**Kick-off: autonomous scrubber-dryer**

Contract cleaners who look after shopping centres, hospitals and stations cannot fill their night shifts. They want a robot that wets a hard floor, scrubs it and takes the water up again, with nobody walking behind it. They run mixed fleets, move machines between sites on a tail lift, and leave daily care to cleaning staff. We plan 1,000 machines a year for five years.

What it must do:
- Clean at least 1,500 m² an hour, taken as path width times speed.
- Carry at least 20 L of clean water and hold at least 15 L of dirty water.
- Run 3 hours on a charge, from a 24 V supply, drawing no more than 1,200 W.
- Go through a doorway 800 mm wide and turn round in an aisle of 1,250 mm. Keep it within 1,000 mm long and 1,150 mm high when driving.
- Weigh no more than 175 kg empty, because of the tail lifts.
- Climb a 7% ramp with full tanks, and cross 10 mm sills.
- Stop short of people and open stairs at working speed. The emergency stop must act even if the software has hung. The machine will be assessed to IEC 63327.
- If it dies, one person must be able to push it away. Whatever they push by must stand 400 N downward from somebody leaning on it.

Cleaning staff must be able to fill, empty and rinse it, and change everything that wears on the floor, without tools. Assume a wet machine, inside and out, with detergent in the water. Repairs are done by our customers' own technicians with ordinary hand tools.

Factory cost should stay under €9,000 a machine, with tooling spread over the five years. I have no preference for processes or suppliers. Show me where the money goes and which choices hold it down.

---

**From square metres to a path, and from litres to newtons**

At 0.86 m/s, the cap that the edge sensors set, 1,500 m² an hour needs a path of 1,500 / (0.86 × 3,600) = 0.484 m. I plan for 155 kg empty and 42 kg of water, so 197 kg or 1,933 N. On a 7% ramp the slope takes 135 N and rolling, at 2%, another 39 N. These figures size the drives. The doorway and the aisle settle the layout.

**Where the axle can go**

Two driven wheels and one castor turn on the spot, so the turning circle is twice the distance from axle to nose. The castor and the bumper use the first 210 mm. Behind them come the brushes, a 10 mm gap and half a 200 mm wheel.

- One large disc would be simplest. At 484 mm it puts the axle 210 + 484 + 10 + 100 = 804 mm back, a circle of 1,608 mm. It cannot move back between the wheels, because the gearmotors lie there.
- An axle at mid-length turns tightest. Even in a 1,000 mm machine it leaves 500 − 100 − 10 − 210 = 180 mm for brushes, and two discs for this path need about 228 mm, even with tufts that splay 13 mm beyond them.
- Two 230 mm discs side by side put the axle 550 mm back, a circle of 1,100 mm.

I take the third. The discs stand 233 mm apart and their splayed outer tufts reach 128 mm from each centre. New, they sweep 489 mm and overlap by 23 mm, so no strip is left in the middle.

**Wheels that spare the gearhead**

The ramp needs 174 N × 0.1 m / 2 = 8.7 N m a wheel. A 150 W brushless motor with a 25:1 gearhead gives 12.5 N m rated and 25 N m peak.

A wheel hung on the gearhead would put the machine's weight on its output bearings. Instead, each wheel has a C45 shaft in two 6204 bearings, and the gearhead supplies only torque. With half the machine on one wheel, 966 N acts 30 mm outside the outer bearing. In a sharp turn some 300 N acts sideways at the tread as well, 100 mm from the axis. Together that is 59 N m, or 75 MPa in the 20 mm shaft. A notch factor of 2 at the bearing's shoulder makes it 150, against about 220 for C45 in rotating bending. Both bearing seats are bored in one chucking of an aluminium housing, so they line up.

Two rollers behind the axle hang 20 mm clear of the floor. They pass the sills and catch the machine at about 10 degrees if somebody pulls it back.

**Brush load on worn bristles**

The deck hangs on four parallel links. Its 173 N and 72 N from two springs press the brushes down; after 25 mm of wear, 198 N of this is left. The actuator's pin runs in slots, which let the deck sink 25 mm as bristles wear and rise 15 mm over a bump.

With friction of 0.3 at a mean radius of 105 mm, each brush needs 123 × 0.3 × 0.105 = 3.9 N m; its gearmotor is rated at 4.5. Lifting by 45 mm takes the deck's 173 N and 158 N of spring, against the actuator's 750 N. The squeegee weighs about 7 kg, but it uses the same actuator, so there is one spare to stock.

**Picking up the water in a turn**

A squeegee fixed to the body would be dragged sideways in a bend. This one trails on an arm that swings 25 degrees each way to rubber buffers. Its blade is 699 mm across the tips, 105 mm beyond the brushes on each side. Parallel links keep the blades upright; the upper two are turnbuckles that set the pitch. Small wheels set how far the rear blade bends. They wear too, so each slips off its axle once a clip is pulled by hand, and its height setting stays.

**Two tanks under one lid**

Stacked tanks would hide the lower mouth. One behind the other, both open upward under one lid. The clean tank stands in front; the recovery tank stands behind it, over the blower. A 13 kPa vacuum loads each broad face of the recovery tank with 342 × 315 × 0.013 = 1,400 N, so four hollow posts tie those faces together. Both tanks are rotationally moulded HDPE, 5 mm thick. That gives closed bodies and moulded-in posts from cheaper moulds than blow moulding needs.

**Frame and skin at a thousand a year**

Cost decides the frame. Press tools for a few thousand frames do not pay, so it is laser-cut and folded S235: an 8 mm base plate, with 3 mm uprights, shelves and bulkhead. Pressed-in nuts let one technician work from outside. The brush deck's plate and the squeegee's body are stainless.

The shell is different. It needs a gutter, ribs and screw lugs inside, which a vacuum-formed skin would need bonded on. If its mould costs €150,000, that is €30 a machine over 5,000, so I injection-mould it in 4 mm ABS.

**Energy, and a stop that needs no software**

Plain scrubbing takes about 500 W, so 3 hours need 1,500 Wh. Lead-acid at 35 Wh/kg would weigh 43 kg. A 60 Ah lithium iron phosphate pack weighs 16 kg, and the 27 kg saved is what keeps the machine under 175 kg. It sits low, almost over the axle, where its weight gives grip.

The stop button and the bumper's air switch each drop two self-holding relays, whose contacts lie in series. That opens the drives' contactor, removes the traction torque and applies both brakes. The computer stays on but has no part in the stop; afterwards the controller re-arms the relays, but only if both have dropped.

**Wires, hoses, assembly and service**

Boards and computer sit on the bulkhead in front of the tanks. Pressure-hose joints stay behind it, and a tray round the tank necks drains spills to the floor. Most power cables run low and most sensor cables high.

The chassis is welded first. Then come the squeegee arm, drives, castor and deck, followed by battery and uprights, tanks, pumps and blower. Electrics, bumper and covers follow, and brushes and squeegee go on last. Two thumb screws free the rear door, behind which are the filters, their cocks and the brake release.

**Check against the memo**

- Area: to be tested with new brushes, 0.489 × 0.86 × 3,600 = 1,514 m²/h. That leaves 1%, so braking on a wet floor must first bear out the 0.86 m/s. Missed with worn ones, which lose their splay: after 25 mm, 0.467 × 0.86 × 3,600 = 1,446 m²/h. The discs must grow by about 9 mm, and deck and skirt with them.
- Water: clean tank met, 24 L for the 20 asked. The recovery tank should hold about 18 L when its float shuts; to be confirmed by filling.
- Three hours: not shown even for plain scrubbing with the blower turned down. 1,536 / 500 = 3.1 h rests on an estimated draw, and a pack aged by a tenth gives 2.8 h. The draw must be measured and the pack sized to it, with room for ageing. Missed at full suction and brush load, a little under 2 h. Three hours of that take at least a 100 Ah pack, 11 kg heavier and too big for the present bay, which would have to grow: do you need them?
- 24 V: met. 1,200 W: not shown. The loads' ratings alone add up to it, and a brush that binds draws more, so the controller must hold the pack's output to 1,200 W. For moments traction peaks at 720 W instead of 360, so the controller first takes those 360 W off brushes and blower, which draw about 620.
- Size: met, 860 × 700 × 1,030 mm within 1,000 × 800 × 1,150. At full swing the squeegee makes it about 885 mm long and reaches 401 mm to one side, so it must enter doorways straight.
- Aisle: met, 1,100 of 1,250 mm.
- Mass: met, 155 of 175 kg.
- Ramp: met with brushes and squeegee raised, 8.7 of 12.5 N m a wheel.
- Sills: missed from standstill, else to be tested. With three-quarters of the weight on the drive wheels, a square 10 mm edge needs 725 N × 44 mm = 32 N m from standstill, above the 25 N m peak. It needs a run-up, for which the controller backs the machine off. If that shock doubles the wheel load, wheel brackets of 6 mm plate would reach 211 MPa of their 235, which is thin. They are 8 mm, for 211 × (6/8)² = 119 MPa.
- Stopping at edges: on a level floor, 250 N on 197 kg stops it from 1 m/s in 0.39 m, plus 0.05 m of delay. The front edge sensors see 480 mm ahead of the castor, which is enough if the tyres grip; on a floor that the brushes have just wetted, that is to be tested. Those ahead of the drive wheels see only 366 mm, too little at a slanting edge above 0.9 m/s. The controller therefore caps the speed at 0.86 m/s, where it stops in 0.33 m, and at 0.6 m/s down a 7% ramp, which a tilt sensor on its board tells it of.
- People: missed. The bumper has 5 mm of stroke, enough only at creeping speed, so the lidar must make the stop, and it is not safety-rated. That takes a safety-rated scanner wired to the stop relays, at a higher price; whether one fits the lidar's slot must be checked. From there it cannot see behind the machine, which backs off at sills with only a camera to watch: that side needs a safety-rated sensor too. IEC 63327 assessment is open.
- Emergency stop: to be tested; its circuit needs no software. One welded contact would defeat a single relay, so two monitored ones stand in series.
- Pushing: to be tested. The brakes release by a keyed knob, but the gearheads turn along, and brushes and squeegee stay down if it dies at work. At 400 N the handle's tube sees about 67 MPa of its 235; its screwed joints are to be tested.
- Care without tools: met for brushes (held by magnets), blades (by a latch and a thumb screw), the squeegee's small wheels, tanks and filters. Missed for the tyres and the castor, which wear on the floor too but are screwed on; may they be left to your technicians? To be tested for the deck's splash skirt, which rubs on the floor once the bristles are worn.
- Repairs with hand tools: to be tested. Most units are screwed on, but changing the battery is a workshop job: service plate, squeegee actuator and three brackets come off first. Whether your technicians can do it must be tried. New wheel bearings would need a press, so shaft, bearings and housing are supplied as one spare, which six screws hold. They hold the gearmotor too, so it must be propped before they come out.
- Wet use: stainless, coated steel, and sealed sockets on pumps, blower and brush drives; to be tested. Missed for the traction motors, which hang in the spray with no seal specified, and for the open plugs of battery and driver; all need sealed types.
- €9,000: not costed, so I cannot yet show where the money goes. Folded sheet, rotational moulding, shared actuators and bought drives serve it. A priced parts list must precede any mould order.

One more weak spot is the shell. The melt runs an estimated 790 mm through a 4 mm wall, close to what ABS allows, so the wall cannot be thinned to save money. A filling analysis must come before the mould is cut.

The model that follows has neither the safety-rated scanner nor the safety-rated sensor behind, nor the larger battery, nor tyres and a castor that come off without tools, nor the larger discs, nor the sealed motors and plugs. Its release waits for the scanner and that sensor, for those discs and seals, for your answers on battery and tyres, and for every open test, wet-floor braking above all.

design.py (build123d, millimetres) builds the pieces and their assembly, and ends with product, the parts list, where each made piece names the folder of its shop programs. Its other words: bodies: what moves as one, the first standing still; joins: how the copies of a body hold; joints: a tree, each at 0 in the pose drawn; stops: copies that meet at the end of a range; loops: pins that close a linkage; couples: gears, screws, belts and cables; rolls: how it runs on the floor; springs: their two ends; cables: drawn only; order: each copy with the way it comes from, and how far; show: about six seconds of the product at work; along: threaded on before the wire is fixed; carries: the load of its use; yearly: how many are made in a year; spec: the ratings, loads, sizes and flows of such a product; drives: what moves each axis; tools: tool points with their payload; harnesses: wires and cables with their ends, holds and runs, cut to length. Part 1 of 6:

FILE: design.py
"""Autonomous scrubber-dryer. It drives toward -y; +x is its left side."""

from collections import defaultdict
from contextlib import contextmanager
from functools import cache
from math import asin, copysign, cos, degrees, hypot, pi, radians, sin, sqrt, tan

from build123d import *


X, Y, Z = Vector(1, 0, 0), Vector(0, 1, 0), Vector(0, 0, 1)
SIDES = (1, -1)
HAND = {1: "left", -1: "right"}
CUT, KEEP = Mode.SUBTRACT, Mode.INTERSECT
FAR = 1200  # beyond the robot in any direction
SHEET, PLATE = 3, 6  # the frame's usual stock thicknesses
BEND_R = {3: 4, 4: 5, 6: 8, 8: 10}  # inside radius by thickness
CLEAR = {3: 3.4, 4: 4.5, 5: 5.5, 6: 6.6, 8: 9}  # ISO 273 medium
CLINCH = {4: 5.4, 5: 6.4}  # holes for self-clinching nuts
PITCH = {3: 0.5, 4: 0.7, 5: 0.8, 6: 1, 8: 1.25, 10: 1, 12: 1, 19: 1, 20: 1.5, 22: 1, 25: 1.5, 70: 2}

# ---- Skin. A row: height at y = 0, half width, nose, tail, fullness ahead and behind, slope.
WAIST = -60  # the widest place in plan
HULL = [
    (120, 277, -417, 340, 2.6, 2.9, 0.0),
    (280, 277, -413, 337, 2.6, 2.9, 0.05),
    (440, 274, -404, 330, 2.6, 2.85, 0.1),
    (600, 264, -388, 318, 2.6, 2.7, 0.15),
    (765, 251, -364, 300, 2.55, 2.65, 0.2),
    (932, 229, -336, 274, 2.5, 2.55, 0.25),
]
SHELL_WALL, COVER_WALL, CAP_WALL, SEAM = 4, 3.5, 3, 1.5
RIM_R = 11
GUTTER_DEPTH, GUTTER_R, GUTTER_LIP, SHELL_FLANGE = 23.5, 2, (2, 5), 48  # under the cap's skirt; its lip's width and height
SHELL_RIBS, RIB_H, RIB_W = (15, 32, 68, 110, 130), 6, (2.1, 1.2)  # degrees round from the tail; root and crest
RIM_WEBS, RIM_WEB_T = (*SHELL_RIBS, 150, 170), 1.2  # they tie the gutter to the wall, and lead the melt across
SHELL_LUGS, LUG_SINK, LUG_GUSSET = [(s * 86, 305) for s in SIDES], 15, (48, 1.4)  # (x, z) behind the front panel
SLOT_TOP = 224  # the lidar looks out between the bumper and this edge
SWEEP = [(-262, SLOT_TOP), (-240, 300), (-205, 385), (-152, 470), (-85, 550), (-10, 618), (80, 675), (190, 712), (360, 730)]
RECESS = Plane((0, -414, SLOT_TOP), x_dir=X, z_dir=(0, -1, 0.1))
RECESS_FOOT, RECESS_HEAD, RECESS_H, RECESS_R, RECESS_FLARE = 138, 72, 364, 18, 1.7
PANEL_SINK, BEVEL_DEPTH = 10, 17
GRILLE = Plane((0, -377.7, 535), x_dir=X, z_dir=(0, -1, 0.134))
GRILLE_D = 58
SONAR_X, SONAR_Y, SONAR_Z = 61, -400, 356
SONAR_BEZEL, SONAR_D, SONAR_PITCH, BEZEL_WALL = (56, 32), 16, 25, 2
EYE_Z, EYE_SLOT, EYE_LENSES = 760, (94, 32), (-17, 5, 27)
FLANK_FOOT, DOOR_FOOT, DOOR_HALF, ARCH_R = 140, 160, 130, 126  # flank and base plate keep a finger's 25 clear of the tyre
DOOR_TOP, DOOR_TONGUE, DOOR_DROP = 410, (50, 110), 8
PANEL_SCREWS, PANEL_TAB = [(s * 16, -377) for s in SIDES], (50, 2.4)
POD_X, POD_Y, POD_Z = 256, 140, 628
FLANK_SCREWS = [(-150, 280), (120, 300), (30, 590)]  # (y, z)
TOP = Plane((0, 0, HULL[-1][0]), x_dir=X, z_dir=(0, -HULL[-1][-1], 1)).offset(-GUTTER_DEPTH - SHELL_WALL)  # the top plate's face
CAP = [(908, 204, -311, 249, 2.5, 2.55, 0.25), (987, 167, -232, 205, 2.5, 2.9, 0.16)]  # its foot, which fills the rim, and its flat crown
CAP_FULL, CAP_TURN, CAP_LEAN = 2.2, 84, (0.05, 0.15, 0.28)  # the shoulder between them: 2 is an ellipse; its degrees; the share of flank, nose and tail that is plain draft
CAP_HOLE, CAP_SCREW_ROOM, SCREW_HEAD_ROOM, SPACER_ROOM = 5, 6, 12, 18  # holes in cap and shell
CAP_WINDOW, CAP_WINDOW_Z, PANE_END_GAP = (94, 36), -35, 0.7  # under the lid's plane; sealant fills the gap at each end
CAP_APRON, CAP_APRON_SINK = 24, 0.8  # the sunk field below the window
CAP_SCREWS = [(s * x, y) for x, y in ((191, 45), (100, 220)) for s in SIDES]  # on the top plate; the first pair goes on into the uprights
SHELL_SCREWS = [(s * x, y) for x, y in ((110, -292), (188, -160)) for s in SIDES]  # under the cap
SCALLOP_R, SCALLOP_H = 5.5, 90  # room for the cap's screws and their key
LID = Plane((0, 0, CAP[-1][0]), x_dir=X, z_dir=(0, -CAP[-1][-1], 1))  # cap and lid are built on this plane
LID_DEPTH, LID_GAP, LID_OPEN = 15, 6, 113
LEDGE_HAUNCH = (6, 3)  # run and rise of its slope
LID_TAIL, LID_GRIP, LID_GRIP_R = 239, (60, 14), 6  # a finger lip at its tail, whose edge takes the gate
HINGE_X, HINGE_Y, HINGE_Z, HINGE_HOLES = 85, -172, -2, [(s * 16, y) for s in SIDES for y in (11, 22)]
HINGE_W, HINGE_SEAL_D, HINGE_SEAL_END = 50, 9, 144  # a sponge cord on the hinge's axis shuts the gap: cap and lid together squeeze it by a third, at any angle
LID_FRAME_T, TETHER_EYE, TETHER_ANCHOR = 4, (-127.5, -2), (-171, -60)
CAP_FRAME_HALF, CAP_FRAME_SCREWS = 141, [(s * x, y) for s in SIDES for x, y in ((134, -184), (62, -233))]  # next to the cap's walls
BOSS_H, BOSS_D, BOSS_PILOT = 8, 7, 2.8  # for 3.5 tapping screws
SCREEN, SCREEN_DEPTH, SCREEN_Y = (240, 154), 22, -66
SCREEN_SCREWS = [(-128, -110), (-128, -20), (128, -58), (90, 19), (-90, 19)]
STOP_AT, KEY_AT, BUTTONS_AT = (0, 110), (152, -20), [(148, -90), (144, -124)]
HANDLE_Z, HANDLE_D, HANDLE_WALL, HANDLE_BACK, HANDLE_BEND = 922, 22, 2, 345, 70
HANDLE_TAB_Y, HANDLE_TOE, HANDLE_SPACER, HANDLE_LUG, HANDLE_SCREWS = 185, 33, 17, (10, 56), (22, 46)
HANDLE_CROWN, COVER_SCREW, COVER_THREAD = 45, sum(HANDLE_SCREWS) / 2, 10

# ---- Bumper. Its plan is a chain of arcs (radius, degrees) from the nose, then a straight.
NOSE, BUMPER_ARCS, BUMPER_TAIL = -430, [(400, 20), (215, 60), (1000, 10)], 50
BUMPER_SPLIT, BUMPER_LIP, TUBE_DEPTH, TUBE_WALL = 138, 48, 20, 3
BUMPER_FOOT = 64  # of its steel carrier; a brush slides out under it, and bends the apron aside
BUMPER_TRAVEL = 5  # the air tube stands so far proud of the cover; its switch trips in the first 2
# Cover, air tube and apron make one barrel in section. Each face is an arc through three (inset, z).
COVER_FACE, COVER_SHOULDER = [(BUMPER_TRAVEL, BUMPER_SPLIT), (7, 160), (11, 183.5)], 14
TUBE_FACE, TUBE_CORNER = [(6, 76), (0, 110), (3, 137)], 5
APRON_FACE, APRON_T = [(30, 36), (19, 54), (12, 75.5)], 3
BUMPER_SCREWS, BUMPER_SCREW_IN = (12, 55, 86), 38  # degrees round from the nose; inset
NIPPLE_TURN, NIPPLE_Z, NIPPLE_REACH, NIPPLE_SEAT = 82, 115, 36, 3.9

# ---- Chassis and frame
BASE_Z, BASE_T = 172, 8
BASE_TOP = BASE_Z + BASE_T
FRAME_X, FRAME_FRONT, FRAME_REAR = 180, -225, 240
FRAME_IN = FRAME_X - SHEET
FLANGE, FLANGE_HOLE = 30, 19  # a folded edge, and its screws from the outer face
FOOT_SCREWS = [(FRAME_X - FLANGE_HOLE, y) for y in (-178, -20, 100, 185)]
TOP_SCREWS = [(196, -120), (196, 10)]
BULKHEAD_Y, BULKHEAD_Z, BULKHEAD_SCREWS = -197, (222, 832), (250, 520, 800)
LOW_SHELF, LOW_SHELF_Y, LOW_SHELF_SCREWS = 430, (-190, 8), (-165, -25)
HIGH_SHELF, HIGH_SHELF_Y, HIGH_SHELF_SCREWS = 570, (14, 308), (45, 205)
SHELF_RIB, HIGH_RIB_Y = (330, 14), 238.5
SERVICE_Y, SERVICE_Z, SERVICE_SCREWS = 208, (232, 362), (255, 340)
STANDOFF = 50
POSTS = [(s * 140, -330) for s in SIDES]
ROOF_Z = BASE_TOP + STANDOFF + SHEET
ROOF_SCREWS = [(s * 55, ROOF_Z + 16) for s in SIDES]
ARCH_Y, ARCH_FEET = -360, [(s * x, -341) for s in SIDES for x in (84, 104)]
MAGNETS = [(s * x, z) for s in SIDES for x, z in ((90, 270), (58, 500))]
DOOR_BRACKETS = [(s * 100, y, z) for y, z in ((296, BASE_TOP), (274, HIGH_SHELF)) for s in SIDES]
BRACKET_FEET, DOOR_SCREW_H = [(s * 9, -FLANGE_HOLE) for s in SIDES], 25

# ---- Traction. Stations along the axle are measured from the robot's middle.
AXLE_Y, WHEEL_D, WHEEL_W, TRACK = 120, 200, 50, 430
AXLE_Z = WHEEL_D / 2
GEAR_FACE, GEAR_PILOT, GEAR_PCD, GEAR_CLOCK = 138, 56, 78, 30
HOUSING_FACE = GEAR_FACE + BASE_T  # the wheel brackets are cut from the base plate's stock
HOUSING_FLANGE, HOUSING_END = 8, 204
BEARINGS, BEARING_W, BEARING_D, SHAFT_D = (148, 178), 14, 47, 20  # 6204
SEAT_GRIP, SEAT_PLAY, BUSH_GRIP = 0.01, 0.02, 0.06  # bearings are tight on the shaft (k5) and slide into the housing (H7); bushes in reamed holes
CIRCLIP_AT, SEAL_AT, HUB = BEARINGS[1] + BEARING_W, 196, (206, 236)
CIRCLIP_GROOVE = (49.5, 1.85)  # DIN 472
SPACER_BORE, SPACER_D, SPACER_L = 41, BEARING_D - 0.2, BEARINGS[1] - BEARINGS[0] - BEARING_W - 0.05  # between the outer rings; just short of the collar, so that it preloads nothing
SHAFT_START, SHAFT_STUB, COLLAR_D, SLEEVE_BORE = 108, 18, 25, 20.05
SLEEVE_PROFILE = [(COLLAR_D / 2 - 0.5, CIRCLIP_AT), (COLLAR_D / 2, CIRCLIP_AT + 1), (COLLAR_D / 2, HUB[0])]
END_DRILL, END_THREAD = 24, 19  # the M8 hole in a shaft's end
KEY_W, KEY_L, KEY_DEPTH = 6, 22, 3.5  # DIN 6885
KEYS = [(122, SHAFT_STUB), (219, SHAFT_D)]
AXLE_SCREWS = [(x, s * 52) for x in (92, 113) for s in SIDES]
MOTOR_LEADS, GROMMET_AT = (68, 45), (56, -12)  # power, feedback
CASTER_Y, CASTER_D, CASTER_H, CASTER_TRAIL = -300, 100, 128, 30
CASTER_SCREWS = [(a * 40, b * 30) for a in SIDES for b in SIDES]
ANTI_TIP = [(s * 166, 236) for s in SIDES]
ANTI_TIP_D, ANTI_TIP_Z = 40, 40  # 20 clear of the floor: they pass a sill of 15, and land at 10 degrees of tilt
RELEASE_AT, RELEASE_PULL, BOWDEN_D, BOWDEN_HOLE = (55, 296, BASE_TOP), 12, 5, (138, 200)
BRAKE_LEVER, BRAKE_LUG, BRAKE_ARM = (22, 30), (56, 64), 46

# ---- Brush deck
DECK_Y, DECK_Z, DECK_T, DECK_R, DECK_LIFT = -105, 72, 6, 130, 45
BRUSH_D, BRUSH_GAP, BRUSH_H, BRUSH_LUG_R, BRUSH_LUG_D = 230, 3, 52, 37, 12.2
BRUSH_X = (BRUSH_D + BRUSH_GAP) / 2
TUFT_ROWS, TUFT_W, TUFT_SPLAY = (71, 87, 103), 12, 13  # the outer rows sweep through each other: the tracks overlap by 23 when new, and still meet after 25 of wear
BRUSH_HUB_D, BRUSH_HUB_T, BRUSH_SPIGOT, BRUSH_SHAFT = 96, 10, (44, 12), 16
BRUSH_LUG_HOLE, MAGNET_SEAT = (12.5, BRUSH_HUB_T + 1), (12.1, 3)
BRUSH_KEYWAY = (5, 10.3)  # DIN 6885: width, and its floor from the axis
BRUSH_SCREWS = [(a * 36, b * 36) for a in SIDES for b in SIDES]
BRUSH_GUTTER = (50, 64, 10)  # radii and depth; it drains inside the bristles
SKIRT_T, SKIRT_PLAY, SKIRT_LIP, SKIRT_FOOT, SKIRT_FLOAT = 3, 2, 8, 8, 20  # worn brushes push it 17 up the deck's rim
LINK_W, LINK_GAP, LUG_HOLE = 20, 28, 14
BUSH_D, BUSH_FLANGE, PIVOT_D, PIVOT_L = 10, 1, 8, 8
DECK_LINK, DECK_LINK_X = 160, 190
HANGER_Y, HANGER_Z = DECK_Y - sqrt(DECK_LINK**2 - DECK_LIFT**2), DECK_Z + LUG_HOLE + DECK_LIFT
ACTUATOR_DROP, ACTUATOR_L, FORK = 48, 255, 10.5  # upper pin under its shelf; pin to pin; half the fork's gap
DECK_PIN_TOP = LOW_SHELF - SHEET - ACTUATOR_DROP
DECK_PIN, DECK_FLOAT = DECK_PIN_TOP - ACTUATOR_L, 40  # 25 down as the bristles wear, 15 up over a sill
SPRING_X, SPRING_Y, SPRING_D, SPRING_WIRE, SPRING_FREE, SEAT_T, SEAT_H = 50, -77, 32, 2.5, 134, 2, 11
SPRING_L = BASE_Z - DECK_Z - 2 * SEAT_T  # 72 N of springs and 173 N of deck put 25 kg on the brushes
FEED_Y, FEED_D, FEED_WALL, FEED_Z, FEED_BEND, FEED_REACH = -162, 8, 1, (98, 260), 16, 36
UNION_L, TEE_SEAT, TEE_REACH = 24, 6, 14
FEED_PATH = [(0, 0, FEED_Z[0] + TEE_SEAT), (0, 0, FEED_Z[1]), (FEED_REACH, 0, FEED_Z[1])]
BRANCH_PATH = [(TEE_SEAT, 0, FEED_Z[0]), (BRUSH_X, 0, FEED_Z[0]), (BRUSH_X, 0, BRUSH_H + 2)]

SWING_Y, SWING, SWING_PIN_D, SWING_HUB, SWING_HUB_Z = 55, 25, 20, (34, 40), 130
SWING_PIN_HEAD, SWING_PIN_L = (40, 2.5), BASE_TOP - SWING_HUB_Z + BUSH_FLANGE + 0.1
ARM_Z, ARM_HALF, ARM_PIVOT_Y, ARM_PIVOT_Z = 152, 36, 212, 101
ARM_TAIL, CENTRING_Y, CENTRING_Z = 32, -52, 162
BUFFER_D, BUFFER_H, BUFFER_REACH, STOP_PIN_D = 20, 16, 60, 14
STOP_PIN_L = BASE_TOP - ARM_Z + PLATE
BUFFERS = [Vector(s * (ARM_HALF + BUFFER_D / 2), BUFFER_REACH).rotate(Axis.Z, -s * SWING) + Y * SWING_Y for s in SIDES]
SQUEEGEE_LINK, SQUEEGEE_LIFT = 110, 40
ROD_END_D, ROD_END_L, ROD_END_THREAD, BARREL_L, BARREL_FLATS = 24, 42, 22, 52, 13  # the upper links are turnbuckles: a sixth of a turn moves the blade's tips by 2.4
BLADE_H, BLADE_T, BAND_T, BAND_Z, WALL_FOOT, BAND_SCREW_Z, BEAM_T, WALL_T = 50, 3, 2, (20, 46), 18, 33, 4, 5
REAR_R, REAR_CENTRE, REAR_HALF, REAR_SCREWS = 466, -84, 46.5, (9, 21, 33, 44.5)  # the blade's seat; degrees from the middle
FRONT_R, FRONT_CENTRE, FRONT_HALF, FRONT_SCREWS = 540, -202, 37, (5, 20, 28, 35.5)
REAR_STUDS, FRONT_STUDS = ([s * a for s in SIDES for a in half] for half in (REAR_SCREWS, FRONT_SCREWS))
FRONT_HOLES = [0, *FRONT_STUDS]  # the middle one takes the thumb screw
BLADE_OVER, BLADE_HOLE, BAND_GAP, NOTCHES, NOTCH = 1.7, 8, 1, (3, 10, 17, 24, 31), (6, 10)
STUD_D, STUD_HEAD = 7, (11, 2.7)  # DIN 923 M5: its shoulder seats on the wall, and the blades are buttoned over its head
KEYHOLE_NECK, KEYHOLE_EYE, BAND_SLIDE, BAND_TAKE_UP = 7.4, (19, 12), 16, 3
LATCH_W, KEEPER_LIP, LOOP_PIVOT, LOOP_Y, LOOP_WIRE = 18, -18, 32, 2.5, 2.5  # from the gap between the rear band's halves
CARRIER_Z, CARRIER_HALF = BLADE_H + 2 * BEAM_T, 120
LINK_DROP = ARM_PIVOT_Z - CARRIER_Z - LUG_HOLE
CARRIER_PIVOT_Y = ARM_PIVOT_Y + sqrt(SQUEEGEE_LINK**2 - LINK_DROP**2)
PORT_Y, PORT_L, PORT_LEAN, CUFF, KNOBS = 360, 46, 30, (-20, 12), [(s * 85, 351) for s in SIDES]
PORT = Plane((0, PORT_Y, BLADE_H + BEAM_T), x_dir=X, z_dir=Z.rotate(Axis.X, -PORT_LEAN))  # leans back, so that the hose clears the covers at full swing
ROLLERS, ROLLER_D, ROLLER_BOSS = [(s * 300, 243) for s in SIDES], 100, (22, 14)
TRAIL_Y, TRAIL_D, TRAIL_SET = 410, 40, 8  # the wheels' slots set how far the rear blade bends, and the turnbuckles how evenly
TRAIL_AXLE, TRAIL_WASHER = (10, 16), (6.4, 18, 1.6)  # diameter, and length from shoulder to clip; bore, outside, length
ROPE_Y, EYE_BOLT_Y, ROPE_DROP = 290, 300, 30
ROPE_PIN_TOP = HIGH_SHELF - SHEET - ROPE_DROP

# ---- Water and air
TANK, TANK_WALL, TANK_R, TANK_EDGE, PAD = (342, 196), 5, 30, 20, (30, 140, 6)
PAD_X, PAD_Z, GROOVE_W, GROOVE_DEPTH, BAR_W, BAR_SCREW = 138, 650, 26, 6, 25, 22
CLEAN_NECK, DIRTY_NECK = (120, 0, 20), (146, 130, 50)  # width, straight length, height
NECK_LIP, SPIGOT_GAP, GASKET_GRIP, GASKET_T, VENT_D = 13, 4, 1.7, 5, 3
DISH_T, DISH_DEPTH, DISH_GRIP, DISH_RIBS = 3, 14, 16, (-50, 0, 50)
TANK_TIES, TANK_TIE_D = [(a * 39, b * 62) for a in SIDES for b in SIDES], (26, 34)  # from the middle of the recovery tank's broad faces
BELLY, BELLY_R, BELLY_RISE = 50, 100, 64  # the recovery tank reaches back into the shell's tail; its underside slopes up over the charging socket's wires
TRAY_HALF, TRAY_Y, TRAY_RIM, TRAY_R, TRAY_WALL, TRAY_DRAFT, TRAY_EDGE = 160, (-181, 216), 908, (16, 60), 3, 4, 6  # its front lies under the whole of the lid's hinge gap
TRAY_PLAY, COLLAR_W, COLLAR_T = 5, 12, 3
SPILL_AT, SPILL_D, SPILL_WALL, SPILL_SEAT, SPILL_Z = (-72, -149), 25, 1, 32, (165, 850)
GUTTER_DRAIN, GUTTER_OUTFALL, TANK_DRAIN, STUD_FITTING_H = (-55, -318), (-222, -198), (-168, 266), 16
CLEAN_AT, CLEAN_H = Vector(0, -92, LOW_SHELF + PAD[2]), 410
DIRTY_AT, DIRTY_H = Vector(0, 120, HIGH_SHELF + PAD[2]), 315
FITTING_D, FITTING_SEAT, PIPE_D, PIPE_WALL, PIPE_SEAT, PIPE_BEND = 16, 22, 32, 1.5, 40, 64
COLLET_GRIP, RUBBER_GRIP = 0.14, 0.8  # interference of push-in collets, and of grommets and cuffs
O_RING, O_RING_AT = (31.5, 2.5), -7
CLEAN_OUTLET, CLEAN_PROBE, RETURN_AT = (-100, -45), (100, -45), (125, 490)
DIRTY_OUTLET, DIRTY_PROBE = (104, 115), (104, 70)
PIPE_X, PIPE_Z, PIPE_END = 78, 470, 352
SUCTION_TOP, DRAIN_TOP = Vector(-PIPE_X, 148, 894), Vector(PIPE_X, 170, 584)  # the inlet ends 34 above the float's shut-off
BASKET_AT, BASKET_R, BASKET_Z, BASKET_WALL, FLOAT_ARM = (8, -19), 48, (-25, 30), 2, 84
BASKET_SPIGOT, BASKET_TAB = 6, (16, 20)  # the tank's cover lets the basket's lid rise by 1
STAY_Y, ACTUATOR_STAY, ACTUATOR_STAY_FEET = 243, (226, 405), [(s * 18, -FLANGE_HOLE) for s in SIDES]
REAR_POSTS = [(s * PIPE_X, STAY_Y, 515) for s in SIDES]
BLOWER_Y, BLOWER_MOUNT, STANDPIPE = 96, 15, (535, 888)
LEAD_IN = (0.7, 2.2)  # 18 degrees, for the O-ring (ISO 3601-2)
BLOWER_Z = HIGH_SHELF - SHEET - BLOWER_MOUNT
BLOWER_EARS = [(85 * cos(radians(a)), 85 * sin(radians(a))) for a in (90, 210, 330)]
SILENCER_AT, SILENCER_L, EXHAUST_AT, EXHAUST_Z = Vector(-80, BLOWER_Y, BLOWER_Z - 38), 76, (-216, -45), (150, 212)
EXHAUST_PATH = [SILENCER_AT - X * SILENCER_L, Vector(EXHAUST_AT[0], BLOWER_Y, SILENCER_AT.Z), Vector(*EXHAUST_AT, 290), Vector(*EXHAUST_AT, EXHAUST_Z[1] - 16)]
PUMP_X, PUMP_Z, PUMP_SCREWS = 53, 290, [(0, -46), (0, 60)]
FILTER_X, FILTER_Z, FILTER_SCREWS = 127, 350, [(-18, 0), (18, 0)]
COCK_H = 36
VALVE_X, VALVE_SCREWS = -26, [(-26, 0), (26, 0)]

# ---- Electrics
BATTERY, BATTERY_Y, STRAP_X, STRAP_W = (260, 170, 210), 110, 92, 25
BATTERY_PAD, BATTERY_GAP = (24, 140, 8), 5.5  # foam, squeezed by 31%, takes up the case's 2 of tolerance
STRAP_SCREW, KEEPER_PLAY = BATTERY[1] / 2 + 22, 0.7
STRAP_SHAPE = (STRAP_SCREW + 10, BATTERY[1] / 2 + BATTERY_GAP, SHEET + BATTERY[2] + BATTERY_GAP)  # toe, half its span, height
CHARGE_AT, CHARGE_H, CHARGE_GROMMET = (-59, 288, HIGH_SHELF), 32, (-138, 258)
ISOLATOR_AT = (-172, -292)
CLIFF_L, CLIFF_SEAT, CLIFF_H, CLIFF_WINDOW = (-9, 41), 12.4, 22, (42, 14)
WHEEL_CLIFFS = [(s * 212, -246) for s in SIDES]
NOSE_CLIFF, NOSE_DIP, TAIL_CLIFF, TAIL_DIP, TAIL_WINDOW = (128, -301), 30, (205, 490), 45, 81  # (x, y) on the slot's roof; (y, z) on an upright; along the beam to the flank
DRIVER_Z, DRIVER_SCREWS = 345, [(a * 70, b * 52) for a in SIDES for b in SIDES]
FUSE_AT, CONTACTOR_AT, UNIT_SCREWS = (-118, 305), (-20, 305), [(-38, 0), (38, 0)]
GLAND_Z, GLANDS = 385, {"right": -152, "battery": -119, "signal": 120, "left": 152}
GLAND_SIZES = {"right": (20, 12), "battery": (25, 15.2), "signal": (20, 8), "left": (20, 12)}  # thread, and bore when closed
BOARD_T, BOARD_LIFT = 1.6, 9
POWER_BOARD, POWER_Z, CONTROL_BOARD, CONTROL_Z = (220, 110), 470, (180, 100), 595
COMPUTER_Z, COMPUTER_SCREWS = 735, [(a * 108, b * 48) for a in SIDES for b in SIDES]
LIDAR_Y, LIDAR_Z, LIDAR_SCREWS = -335, 204, [(s * 22, 58) for s in SIDES]  # z is the scan plane
CAMERA_H, CAMERA_SCREWS = 62, (-22.5, 22.5)
EYE_BACK, EYE_BRACKET_Z = -319.5, 815  # close behind its bezel, the chest camera sees past the edges of the lens holes
CAP_CAMERA_Y, REAR_CAMERA_Y = -238, 280
CAP_CAMERA_REACH, CAP_CAMERA_H, CAP_CAMERA_LEAN = 12, 66, 6  # close behind its window, it looks down over the sill
SPEAKER_SCREWS = [(a * 27, b * 27) for a in SIDES for b in SIDES]
AIR_SWITCH_AT, AIR_SWITCH_SCREWS = (-160, 330), [(-22, 0), (22, 0)]
TIE_SLOT, TIE_BRIDGE = (8, 4), 10  # two slots leave a bridge for a cable tie
UPRIGHT_TIES = {"front": (-110, GLAND_Z), "middle": (30, GLAND_Z), "rear": (150, GLAND_Z), "probe": (35, 420)}
SONAR_TIES, CAMERA_TIES = {"sonar 1": (-190, 610), "sonar 2": (-55, 615), "sonar 3": (80, 620)}, {"camera 1": (-170, 690), "camera 2": (-25, 685), "camera 3": (120, 680)}
UPRIGHT_TIES |= SONAR_TIES | CAMERA_TIES
DROP_TIES, GUTTER_TIES = {"drop 1": (-165, 535), "drop 2": (-165, 455)}, [(-208, z) for z in (680, 560, 430, 290)]
BULKHEAD_TIES = {"lid 1": (-150, 690), "lid 2": (-132, 785), "coil": (-85, 375), "logic": (-128, 470), "signal": (128, 480), "network": (152, 620)}
SERVICE_TIE, ARCH_TIE = (14, 335), 491
ENTRIES, ENTRY_SEAT, ENTRY_NECK = {"lid": (-118, -222), "screen": (-82, -222), "camera": (110, -222)}, 22, 10  # cables pass the top plate in sleeved grommets; their plugs pass the bare holes
LID_TIES = {"hinge": (-105, -115, -SCREEN_DEPTH), "screen": (-70, -115, -SCREEN_DEPTH), "stop": (-60, 75, -CAP_WALL), "key": (100, -10, -SCREEN_DEPTH), "plug": (-105, -65, -SCREEN_DEPTH)}


# ======== Features that many pieces share ========


def on(at, way, across=None):
    """The plane at a point whose z points along way."""
    way = Vector(way)
    return Plane(at, x_dir=across or (X if abs(way.X) < 1e-9 else Z.cross(way)), z_dir=way)


def block(x, y, z, r=0, mode=Mode.ADD):
    """A box between two values on each axis (one number: that width, centred), its upright edges rounded."""
    (x0, x1), (y0, y1), (z0, z1) = (sorted(v) if isinstance(v, tuple) else (-v / 2, v / 2) for v in (x, y, z))
    with BuildSketch(Plane(((x0 + x1) / 2, (y0 + y1) / 2, z0))) as plan:
        RectangleRounded(x1 - x0, y1 - y0, r) if r else Rectangle(x1 - x0, y1 - y0)
    extrude(plan.sketch, z1 - z0, mode=mode)


def rod(at, way, d, length, mode=Mode.ADD):
    add(Solid.make_cylinder(d / 2, length, on(at, way)), mode=mode)


def cone(at, way, d0, d1, length, mode=Mode.ADD):
    add(Solid.make_cone(d0 / 2, d1 / 2, length, on(at, way)), mode=mode)


def holes(points, way, d, depth):
    add([Solid.make_cylinder(d / 2, depth, on(at, way)) for at in points], mode=CUT)


def hexagon(flats, z0, z1, mode=Mode.ADD):
    with BuildSketch(Plane.XY.offset(z0)) as section:
        RegularPolygon(flats / 2, 6, major_radius=False)
    extrude(section.sketch, z1 - z0, mode=mode)


def slot(plane, length, width, depth, mode=CUT, taper=0):
    with BuildSketch(plane) as section:
        SlotOverall(length, width)
    extrude(section.sketch, depth, taper=taper, mode=mode)


def window(plane, length, width, r, depth, mode=CUT):
    with BuildSketch(plane) as section:
        RectangleRounded(length, width, r)
    extrude(section.sketch, depth, mode=mode)


def outline(points, plane=Plane.XY):
    """A polygon; a corner with a third number is rounded by it."""
    corners = [p[:2] for p in points]
    clockwise = sum(a[0] * b[1] - a[1] * b[0] for a, b in zip(corners, corners[1:] + corners[:1])) < 0
    with BuildSketch(plane) as shape:
        Polygon(*(corners[::-1] if clockwise else corners), align=None)
        for u, v, r in (p for p in points if len(p) == 3):
            fillet(shape.vertices().sort_by_distance((u, v, 0))[0], r)
    return shape.sketch


def both_sides(half):
    """The corners of an outline from those of its +x half."""
    return [*half, *((-p[0], *p[1:]) for p in reversed(half))]


def turned(profile, mode=Mode.ADD):
    """A body of revolution about z from its (radius, z) corners."""
    revolve(outline(profile, Plane.XZ), Axis.Z, mode=mode)


def ring(bore, outside, z0, z1):
    turned([(bore / 2, z0), (outside / 2, z0), (outside / 2, z1), (bore / 2, z1)])


def stretched(profile, straight):
    """A body of revolution, parted and drawn out along x."""
    if not straight:
        return turned(profile)
    for side in SIDES:
        middle = X * (side * straight / 2)
        section = outline(profile, on(middle, X * side))
        revolve(section, Axis(middle, -Z), 180)
        extrude(section, -straight)


def folded(path, t, plane):
    """The section of bent sheet: path is one face of it, and the metal lies to its left."""
    points = [Vector(p) for p in path]
    lefts = [Z.cross(b - a).normalized() for a, b in zip(points, points[1:])]
    near, far = [], []
    for point, before, after in zip(points, [lefts[0], *lefts], [*lefts, lefts[-1]]):
        other, turn = point + (before + after) * (t / (1 + before.dot(after))), before.cross(after).Z
        near.append((point.X, point.Y, BEND_R[t] + t * (turn > 0))[: 3 if turn else 2])
        far.append((other.X, other.Y, BEND_R[t] + t * (turn < 0))[: 3 if turn else 2])
    return outline(near + far[::-1], plane)


def board_holes(size):
    return [(a * (size[0] / 2 - 5), b * (size[1] / 2 - 5)) for a in (-1, -0.3, 0.3, 1) for b in SIDES]


def wall(x, z, y=BULKHEAD_Y):
    """A place on the bulkhead's face: x across, y up, z toward the nose."""
    return on((x, y, z), -Y)


def spot(plane, *local):
    return plane.from_local_coords(local)


# ======== The skin: the bodies that the covers are cut from ========


def oval_point(turn, z, half, nose, tail, full_ahead, full_behind, slope, inset=0, rise=0):
    """The place on one row of the skin, so many degrees round from the tail; rise is square to its slope."""
    across, along = sin(radians(turn)), cos(radians(turn))
    n, reach = (full_behind, tail - WAIST) if along > 0 else (full_ahead, WAIST - nose)
    r = (abs(across) ** n + abs(along) ** n) ** (-1 / n)
    y = WAIST + r * along * (reach - inset)
    return Vector(-(half - inset) * r * across, y, z + rise * hypot(1, slope) + slope * y)


def oval(*row):
    """One row of the skin as a closed curve."""
    return Wire([Edge.make_spline([oval_point(k * 360 / 32, *row) for k in range(32)], periodic=True, parameters=list(range(33)))])


def blend(*runs):
    """A solid lofted through runs of curves; each run begins where the last one ends."""
    sides = [face for run in runs for face in Shell.make_loft(run).faces()]
    return Solid(Shell([Face(runs[0][0]), *sides, Face(runs[-1][-1])])).fix()


@cache
def hull(inset=0):
    return Solid.make_loft([oval(*row, inset) for row in HULL])


def rim(inset, rise):
    return oval(*HULL[-1], inset, rise)


@cache
def shell_body(inset=0):
    """The hull with its rolled rim and the gutter inside it; on the outer body, a lip closes the gutter."""
    r, cove, level = RIM_R - inset, GUTTER_R + inset, GUTTER_R - GUTTER_DEPTH
    roll = [rim(RIM_R - r * cos(radians(a)), r * sin(radians(a))) for a in range(0, 166, 33)]
    down = [rim(2 * RIM_R + 0.5 + GUTTER_R - cove * cos(radians(a)), level - cove * sin(radians(a))) for a in range(6, 91, 21)]
    runs = [[oval(*row, inset) for row in HULL], roll, [roll[-1], down[0]], down]
    if not inset:
        lip = SHELL_FLANGE - GUTTER_LIP[0]
        up = [rim(lip - GUTTER_R + cove * cos(radians(a)), level - cove * sin(radians(a))) for a in range(90, 5, -21)]
        runs += [[down[-1], up[0]], up, [up[-1], rim(lip + 0.2, GUTTER_LIP[1] - GUTTER_DEPTH)]]
    return blend(*runs)


def shoulder_point(turn):
    """How far a unit shoulder has come inward and upward after so many degrees."""
    out, up = cos(radians(turn)), sin(radians(turn))
    r = (out**CAP_FULL + up**CAP_FULL) ** (-1 / CAP_FULL)
    return 1 - r * out, r * up


def cap_row(turn, inset):
    """The cap's outline so many degrees up its shoulder."""
    inward, upward = (part / whole for part, whole in zip(shoulder_point(turn), shoulder_point(CAP_TURN)))
    shares = (upward, *(inward + lean * (upward - inward) for lean in CAP_LEAN), inward, inward, upward)
    return oval(*(a + (b - a) * share for a, b, share in zip(*CAP, shares)), inset * (1 - inward), -inset * upward)


def scallop(x, y, grow=0):
    """A tapered niche in the cap's side; its floor is the lug that a screw holds down."""
    floor = LID.to_local_coords(spot(TOP, x, y, SHELL_WALL + CAP_WALL - 2 * grow))
    out, axis = (LID.to_local_coords(LID.origin + way) for way in (spot(TOP, x, (y - WAIST) / 2, 0) - TOP.origin, TOP.z_dir))
    seat, r = Plane(floor, x_dir=out, z_dir=axis), SCALLOP_R + grow
    with BuildPart() as niche:
        for height, deeper, wider in ((0, 0, 0), (SCALLOP_H, 2, 10)):
            with BuildSketch(seat.offset(height)):
                with Locations((-r - deeper, 0)):
                    SlotOverall(60, 2 * (r + wider), align=(Align.MIN, Align.CENTER))
        loft()
    return niche.part


def gutter_floor(lift=0):
    """The plane that the cap stands on, as seen from the lid's plane."""
    return Plane(LID.location.inverse() * TOP.offset(SHELL_WALL + lift).location)


@cache
def plain_dome(inset=0):
    shoulder = [cap_row(turn, inset) for turn in range(7, CAP_TURN + 1, 7)]
    skirt = oval(*CAP[0], inset - 0.2, -1 - inset / 2)
    return LID.to_local_coords(blend([skirt, shoulder[0]], shoulder))


@cache
def dome(inset=0):
    """Cap and lid as one body, on the lid's plane."""
    return plain_dome(inset).cut(*(scallop(*at, inset) for at in CAP_SCREWS))


@cache
def below_sweep(lift=0):
    """All that lies under the shell's lower edge."""
    edge = [(y - lift, z + lift) for y, z in SWEEP]
    with BuildPart() as zone:
        with BuildSketch(Plane.YZ):
            with BuildLine():
                Spline(*edge)
                Polyline(edge[-1], (FAR, edge[-1][1]), (FAR, 0), (-FAR, 0), (-FAR, edge[0][1]), edge[0])
            make_face()
        extrude(amount=FAR, both=True)
    return zone.part


@cache
def recess(grow=0):
    """The bevelled trapezoid in which the front panel lies."""
    with BuildPart() as funnel:
        sections = []
        for out in (8, -32):
            flare = grow + RECESS_FLARE * (out + PANEL_SINK)
            half = [(RECESS_FOOT + 0.7 * flare, -60), (RECESS_HEAD + 0.55 * flare, RECESS_H + flare, RECESS_R + 0.35 * flare)]
            sections.append(outline(both_sides(half), RECESS.offset(out)))
        loft(sections)
    return funnel.part


def blister(plane, foot, head, height, r, lean=0):
    """A rounded oblong mound; its head stands lean along from its foot."""
    with BuildPart() as mound:
        for size, shift, z in ((foot, 0, 0), (head, lean, height)):
            with BuildSketch(Plane((shift, 0, z))):
                SlotOverall(*size)
        loft()
        fillet(mound.edges().group_by(Axis.Z)[-1], r)
    return plane.location * mound.part


def bumper_point(turn, inset=0, side=1):
    """The place on the bumper's plan where it has turned so many degrees from the nose, and the way out there."""
    x, y, done = 0, NOSE, 0
    for r, sweep_angle in BUMPER_ARCS:
        a, b = radians(min(done, turn)), radians(min(done + sweep_angle, turn))
        x, y, done = x + r * (sin(b) - sin(a)), y + r * (cos(a) - cos(b)), done + sweep_angle
    out = Vector(side * sin(radians(turn)), -cos(radians(turn)))
    return Vector(side * x, y) - out * inset, out


def bumper_line(inset=0, tail=BUMPER_TAIL):
    """The bumper's plan, from its right end round the nose to its left end."""
    first, second = BUMPER_ARCS[0][1], BUMPER_ARCS[0][1] + BUMPER_ARCS[1][1]
    turns = [-90, -second, -first, first, second, 90]
    at = lambda turn: bumper_point(abs(turn), inset, 1 if turn > 0 else -1)[0]
    arcs = [Edge.make_three_point_arc(at(a), at((a + b) / 2), at(b)) for a, b in zip(turns, turns[1:])]
    return Wire([Edge.make_line(at(-90) + Y * tail, at(-90)), *arcs, Edge.make_line(at(90), at(90) + Y * tail)])


def along_bumper(section, tail=BUMPER_TAIL, through=()):
    """A section of (inset, z) corners, swept round the bumper. A third number rounds a corner; an arc runs through each point that is named."""
    corners = [p[:2] for p in section]
    with BuildSketch(on(bumper_point(90, 0, -1)[0] + Y * tail, -Y)) as shape:
        with BuildLine():
            for a, b, c in zip(corners, corners[1:] + corners[:1], corners[2:] + corners[:2]):
                if a not in through:
                    ThreePointArc(a, b, c) if b in through else Line(a, b)
        make_face()
        for u, v, r in (p for p in section if len(p) == 3):
            fillet(shape.vertices().sort_by_distance((u, v, 0))[0], r)
    return Solid.sweep(shape.sketch.face(), bumper_line(0, tail))


def nose_cliff_foot(side):
    """A bracket's place on the slot's roof; y points ahead."""
    return Plane((side * NOSE_CLIFF[0], NOSE_CLIFF[1], ROOF_Z), x_dir=-X, z_dir=Z)


def tail_cliff_foot(side):
    """A bracket's place on an upright; y points along the beam."""
    return Plane((side * FRAME_X, *TAIL_CLIFF), x_dir=Y.rotate(Axis.X, -TAIL_DIP).cross(X * side), z_dir=X * side)


def cliff_seat(foot, lean=0):
    """The back of a cliff bracket's upright, at its hole; the sensor looks along -z."""
    upright = Plane(foot.location * Rot(X=90 - lean))
    return Plane(spot(upright, 0, CLIFF_H, SHEET), x_dir=upright.x_dir, z_dir=upright.z_dir)


def cap_camera_seat(foot):
    """The face of the cap camera's bracket, between its holes; the camera looks along z."""
    upright = Plane(foot.location * Pos(Y=CAP_CAMERA_REACH) * Rot(X=CAP_CAMERA_LEAN))
    return on(spot(upright, 0, 0, CAP_CAMERA_H), upright.y_dir)


def handle_seat(side):
    """The face of an upright's handle tab: x along the handle's leg, z outward."""
    toe = radians(HANDLE_TOE)
    return Plane((side * FRAME_X, HANDLE_TAB_Y, HANDLE_Z), x_dir=(-side * sin(toe), cos(toe), 0), z_dir=(side * cos(toe), sin(toe), 0))


# ======== Covers ========


def rib_plane(turn):
    """Square to the rim, so many degrees round from the tail: x points inward and y up."""
    along = oval_point(turn + 1, *HULL[-1]) - oval_point(turn - 1, *HULL[-1])
    inward = Z.cross(along)
    return Plane(oval_point(turn, *HULL[-1], SHELL_WALL), x_dir=inward, z_dir=inward.cross(Z))


def shell_rib(turn):
    """Runs down the inside of the wall from under the rim; the wall's lean and its own taper give it draft."""
    (root, crest), plane, sections = RIB_W, rib_plane(turn), []
    for row in HULL[2:]:
        at = oval(*row, SHELL_WALL).edge().intersect(plane).sort_by_distance(plane.origin)[0].center()
        height, taper = 1 if row is HULL[-1] else RIB_H, (root - crest) / RIB_H
        sections.append(Wire.make_polygon([at + plane.x_dir * h + plane.z_dir * (s * (root - taper * h) / 2) for h, s in ((-2, 1), (height, 1), (height, -1), (-2, -1))]))
    return Solid.make_loft(sections)


def rim_web(turn):
    """Bridges the hollow of the rim, down to the gutter's floor."""
    plane, r, depth = rib_plane(turn), RIM_R - SHELL_WALL / 2, GUTTER_DEPTH - GUTTER_R
    middle = plane.to_local_coords(oval_point(turn, *HULL[-1], RIM_R))
    with BuildPart() as web:
        extrude(outline([(middle.X + u, middle.Y + v, *more) for u, v, *more in both_sides([(r, -depth), (r, r, r - 0.5)])], plane), RIM_WEB_T, both=True)
        foot = Face.make_rect(3 * r, RIM_WEB_T, Plane(spot(plane, middle.X, middle.Y - depth - 1, 0), x_dir=plane.x_dir, z_dir=Z))
        add(Solid.extrude_taper(foot, Z * 2 * depth, -0.6), mode=KEEP)
    return web.part


def shell_lug(x, z):
    """A screw's well behind the front panel, tied to the wall by two gussets."""
    (reach, t), seat = LUG_GUSSET, Vector(x, ARCH_Y, z)
    gussets = [Solid.extrude_taper(Face.make_rect(reach, t, wall(x + copysign(reach / 2, x), z + s * 7.5, ARCH_Y - 3)), -Y * 40, -0.5) for s in SIDES]
    lug = screw_well(seat, -Y, 3).fuse(*gussets).intersect(hull(2)).solid()
    return lug.cut(recess(3).cut(hull(LUG_SINK))).cut(screw_well(seat, -Y))


@cache
def shell_moulding():
    with BuildPart() as shell:
        add(shell_body())
        add(shell_body(SHELL_WALL).cut(recess(8.5).cut(hull(BEVEL_DEPTH))), mode=CUT)
        add([shell_rib(s * turn) for s in SIDES for turn in SHELL_RIBS])
        add([rim_web(s * turn) for s in SIDES for turn in RIM_WEBS])
        add(below_sweep(), mode=CUT)
        add(recess(), mode=CUT)
        add(Solid.make_loft([rim(SHELL_FLANGE + 0.4, -GUTTER_DEPTH - 20), rim(SHELL_FLANGE - 0.4, 20 - GUTTER_DEPTH)]), mode=CUT)
        slot(wall(0, EYE_Z), *EYE_SLOT, FAR)
        add([shell_lug(*at) for at in SHELL_LUGS])
        holes([(x, ARCH_Y, z) for x, z in SHELL_LUGS], -Y, CLEAR[6], 5)
        for places, d in ((CAP_SCREWS + SHELL_SCREWS, CAP_SCREW_ROOM), ([*both_sides(TOP_SCREWS), GUTTER_DRAIN], SCREW_HEAD_ROOM)):
            holes([spot(TOP, x, y, SHELL_WALL / 2) - Z * 6 for x, y in places], Z, d, 12)
    return shell.part


@cache
def make_shell():
    with BuildPart() as shell:
        add(shell_moulding())
        for side in SIDES:
            seat = handle_seat(side)
            holes([spot(seat, s, 0, 0) for s in HANDLE_SCREWS], seat.z_dir, SPACER_ROOM, 30)
    return shell.part


@cache
def front_panel_moulding():
    with BuildPart() as panel:
        add(recess(-1.2))
        add(hull(PANEL_SINK), mode=KEEP)
        add(hull(PANEL_SINK + COVER_WALL), mode=CUT)
        block(FAR, FAR, (0, SLOT_TOP), mode=CUT)
        for x, z in MAGNETS:  # posts that carry the catch magnets
            post = Solid.make_cone(8, 8.6, 50, wall(x, z, ARCH_Y)).intersect(hull(PANEL_SINK + 2)).solid()
            add(post.cut(Solid.make_cone(5.5, 5, 50, wall(x, z, ARCH_Y))))
            rod((x, ARCH_Y, z), -Y, 12.2, 3, CUT)
        tip = wall(0, ROOF_Z - SHEET - PANEL_TAB[1] / 2, PANEL_SCREWS[0][1] + 7)  # a tab is screwed up under the slot's roof
        add(Solid.extrude_taper(Face.make_rect(PANEL_TAB[0], PANEL_TAB[1] - 0.3, tip), -Y * 40, -0.5).intersect(hull(PANEL_SINK + 2)).solid())
        for side in SIDES:
            slot(wall(side * SONAR_X, SONAR_Z), *SONAR_BEZEL, FAR)
        rod(GRILLE.origin, GRILLE.z_dir, GRILLE_D + 0.4, 10, CUT)
        rod(GRILLE.origin + Y * 15, -Y, GRILLE_D - 8, 30, CUT)
    return panel.part


@cache
def make_front_panel():
    with BuildPart() as panel:
        add(front_panel_moulding())
        holes([(x, y, SLOT_TOP) for x, y in PANEL_SCREWS], Z, CLEAR[4], ROOF_Z - SLOT_TOP)
    return panel.part


@cache
def make_grille():
    pitch, hole = 4.5, 3
    field = [((i + j % 2 / 2) * pitch, j * pitch * sin(pi / 3)) for i in range(-7, 8) for j in range(-7, 8)]
    with BuildPart() as grille:
        with BuildSketch():
            Circle(GRILLE_D / 2)
            with Locations([p for p in field if hypot(*p) < GRILLE_D / 2 - 4]):
                Circle(hole / 2, mode=CUT)
        extrude(amount=1)
    return grille.part


@cache
def make_sonar_bezel():
    depth, (length, width) = 14, SONAR_BEZEL
    with BuildPart() as bezel:
        slot(Plane.XY.offset(-depth), length, width, depth, Mode.ADD, taper=0.6)
        fillet(bezel.edges().group_by(Axis.Z)[-1], 3)
        slot(Plane.XY.offset(-depth), length - 2 * BEZEL_WALL, width - 2 * BEZEL_WALL, depth - BEZEL_WALL, taper=1)
        fillet(bezel.edges().filter_by_position(Axis.Z, -BEZEL_WALL - 0.01, -BEZEL_WALL + 0.01), BEZEL_WALL / 2)
        holes([(s * SONAR_PITCH / 2, 0, 0) for s in SIDES], -Z, SONAR_D, depth)
    return bezel.part


@cache
def make_camera_bezel():
    with BuildPart() as bezel:
        slot(wall(0, EYE_Z), EYE_SLOT[0] - 0.3, EYE_SLOT[1] - 0.1, 200, Mode.ADD)
        block(EYE_SLOT[0] - 2 * PANE_END_GAP, FAR, (0, FAR), mode=KEEP)
        add(hull(1.5), mode=KEEP)
        add(hull(SHELL_WALL), mode=CUT)
        holes([(x, 0, EYE_Z) for x in EYE_LENSES], -Y, 12, FAR)
    return bezel.part


def screw_well(floor, way, grow=0):
    """A tapered pocket for a cover's screw, from the face that it is screwed against."""
    return Solid.make_cone(6.5 + grow, 9 + grow, 70, on(Vector(floor) + way * (3 - grow), way))


def sonar_pod(side, inset=0):
    foot, head = (118 - 2 * inset, 72 - 2 * inset), (84 - 2 * inset, 46 - 2 * inset)
    return blister(on((side * (POD_X - 40), POD_Y, POD_Z), X * side, Z), foot, head, 40 - inset, 12 - inset)


@cache
def flank_body(inset=0):
    """The whole hull with the left sonar pod and screw wells."""
    wells = [screw_well((FRAME_X + STANDOFF, y, z), X, 3 * inset / COVER_WALL) for y, z in FLANK_SCREWS]
    return hull(inset).fuse(sonar_pod(1, inset)).cut(*wells)


@cache
def make_left_flank():
    bumper_end = bumper_point(90)[0].Y + BUMPER_TAIL
    with BuildPart() as flank:
        add(flank_body())
        block((DOOR_HALF + SEAM, FAR), (SWEEP[0][0] + 2 * SEAM, FAR), (FLANK_FOOT, FAR), mode=KEEP)
        add(below_sweep(-SEAM), mode=KEEP)
        add(flank_body(COVER_WALL), mode=CUT)
        block(FAR, (-FAR, max(bumper_end, AXLE_Y)), (0, BASE_TOP + COVER_WALL + SEAM), mode=CUT)
        rod((0, AXLE_Y, AXLE_Z), X, 2 * ARCH_R, FAR, CUT)
        holes([(POD_X, POD_Y, POD_Z + s * SONAR_PITCH / 2) for s in SIDES], -X, SONAR_D, 10)
        beam = tail_cliff_foot(1)
        slot(on(spot(beam, 0, TAIL_WINDOW, 0), X, beam.y_dir), *CLIFF_WINDOW, FAR)  # the rear cliff sensor looks out here
        holes([(FRAME_X, y, z) for y, z in FLANK_SCREWS], X, CLEAR[5], 2 * STANDOFF)
    return flank.part


@cache
def make_right_flank():
    with BuildPart() as flank:
        add(make_left_flank())
        mirror(about=Plane.YZ, mode=Mode.REPLACE)
    return flank.part

DOOR_SCREWS = [Vector(x, y, z + DOOR_SCREW_H) for x, y, z in DOOR_BRACKETS] + [Vector(at) + Y * STANDOFF for at in REAR_POSTS]


@cache
def door_body(inset=0):
    return hull(inset).cut(*(screw_well(at, Y, 3 * inset / COVER_WALL) for at in DOOR_SCREWS))


def rear_skin(z0, z1):
    add(door_body())
    block(2 * DOOR_HALF, (0, FAR), (z0, z1), mode=KEEP)
    add(door_body(COVER_WALL), mode=CUT)
    holes([at - Y * 5 for at in DOOR_SCREWS], Y, CLEAR[5], 10)


@cache
def make_rear_panel():
    """Stays on, with the pipes, the camera and the charging socket in it."""
    with BuildPart() as panel:
        rear_skin(DOOR_TOP + SEAM, FAR)
        add(below_sweep(-SEAM), mode=KEEP)
        holes([(s * PIPE_X, 0, PIPE_Z) for s in SIDES], Y, PIPE_D + 4, FAR)
        rod((CHARGE_AT[0], 0, CHARGE_AT[2] + CHARGE_H), Y, 34, FAR, CUT)
        slot(on((0, 0, HIGH_SHELF + CAMERA_H), Y), *EYE_SLOT, FAR)
    return panel.part


def door_tongues(grow=0):
    with BuildPart() as prisms:
        for side in SIDES:
            block((side * (DOOR_TONGUE[0] - grow), side * (DOOR_TONGUE[1] + grow)), (0, FAR), (DOOR_TOP - 6, DOOR_TOP + DOOR_DROP + grow))
    return prisms.part


@cache
def make_rear_door():
    """Comes off by two thumb screws, for the filters, their cocks and the brake release; its tongues tuck behind the rear panel."""
    with BuildPart() as door:
        rear_skin(DOOR_FOOT, DOOR_TOP)
        root = hull(COVER_WALL - 1).split(Plane.XY.offset(DOOR_TOP), Keep.BOTTOM)
        for face in (root, hull(COVER_WALL + 0.3)):
            add(face.cut(hull(COVER_WALL + 2.3)).intersect(door_tongues()).solids())
        for z in range(280, 380, 16):  # cooling air for the blower's motor
            slot(on((0, 0, z), Y), 120, 6, FAR)
    return door.part


def lid_bosses(points, height=BOSS_H):
    """Bosses for tapping screws under the top skin."""
    with BuildPart() as bosses:
        for x, y in points:
            cone((x, y, -CAP_WALL - height), Z, BOSS_D, BOSS_D + 0.3, height + 1)
        holes([(x, y, 0) for x, y in points], -Z, BOSS_PILOT, FAR)
    return bosses.solids()


def hinge_screws(leaf):
    """leaf: 1 on the lid, -1 on the cap."""
    return [(s * HINGE_X + x, HINGE_Y + leaf * y) for s in SIDES for x, y in HINGE_HOLES]


def hinge_notches():
    """Room for the knuckles, in the open sketch."""
    with Locations([(s * HINGE_X, HINGE_Y) for s in SIDES]):
        Rectangle(HINGE_W + 2, 10)


def lid_room(lower=0):
    """What the lid takes out of the dome."""
    return Solid.make_box(FAR, FAR, FAR, Plane((-FAR / 2, HINGE_Y - LID_GAP / 2, -LID_DEPTH - lower)))


def cap_hollow():
    """The room under the cap; a haunch eases the corner where the lid's ledge meets the wall."""
    (reach, drop), under = LEDGE_HAUNCH, -LID_DEPTH - CAP_WALL
    corner = plain_dome(CAP_WALL).split(Plane.XY.offset(under), Keep.BOTTOM).faces().sort_by(Axis.Z)[-1].outer_wire()
    points = corner.positions([k / 72 for k in range(72)])
    rings = [Wire(Edge.make_spline([at + (at - Z * under).normalized() * (s * reach) - Z * (s * drop + drop / 3) for at in points], periodic=True)) for s in SIDES]
    haunch = lid_room(CAP_WALL + drop).cut(Solid.make_loft(rings))
    return dome(CAP_WALL).cut(lid_room(CAP_WALL).fuse(haunch))


def cap_window_prism(play=0, drop=0):
    with BuildPart() as prism:
        window(wall(0, CAP_WINDOW_Z - drop / 2), CAP_WINDOW[0] - play, CAP_WINDOW[1] + drop - play, 4, FAR, Mode.ADD)
    return prism.part


def ledge_dams():
    """They close the low ends of the lid's ledge, so that water leaves it sideways: into the gutter, or into the spill tray."""
    face, foot, top = HINGE_Y - LID_GAP / 2, -LID_DEPTH - 1, -CAP_WALL / 2
    section = outline([(face + 0.3, foot), (face - 0.1, top), (face - 2.6, top), (face - 2.2, foot)], Plane.YZ).face()
    with BuildPart() as dams:
        extrude(section, FAR, both=True)
        extrude(outline(both_sides([(CAP_FRAME_HALF + 0.8, foot), (CAP_FRAME_HALF + 0.4, top)]), Plane.XZ), FAR, mode=CUT)
        add(plain_dome(CAP_WALL / 2), mode=KEEP)
    return dams.solids()


@cache
def make_cap():
    with BuildPart() as cap:
        add(dome().cut(lid_room()))
        split(bisect_by=gutter_floor())
        add(cap_hollow(), mode=CUT)
        hatch = Solid.extrude(LID.to_local_coords(Face(oval(*CAP[1], 1, -20))), Z * 20)
        add(hatch.intersect(lid_room(10)).solid(), mode=CUT)
        add(cap_window_prism(), mode=CUT)
        add(cap_window_prism(-4, CAP_APRON).cut(plain_dome(CAP_APRON_SINK)), mode=CUT)
        add(ledge_dams())
        add(lid_bosses(hinge_screws(-1)) + lid_bosses(CAP_FRAME_SCREWS, BOSS_H + 2))
        with BuildSketch():
            hinge_notches()
        extrude(amount=2 * CAP_WALL, both=True, mode=CUT)
        holes([spot(gutter_floor(), x, y, CAP_WALL / 2) - Z * CAP_WALL for x, y in CAP_SCREWS], Z, CAP_HOLE, 2 * CAP_WALL)
    return cap.part


@cache
def make_cap_window():
    with BuildPart() as pane:
        add(cap_window_prism(0.1))
        block(CAP_WINDOW[0] - 2 * PANE_END_GAP, FAR, FAR, mode=KEEP)
        add(plain_dome(CAP_APRON_SINK), mode=KEEP)
        add(plain_dome(CAP_WALL), mode=CUT)
    return pane.part
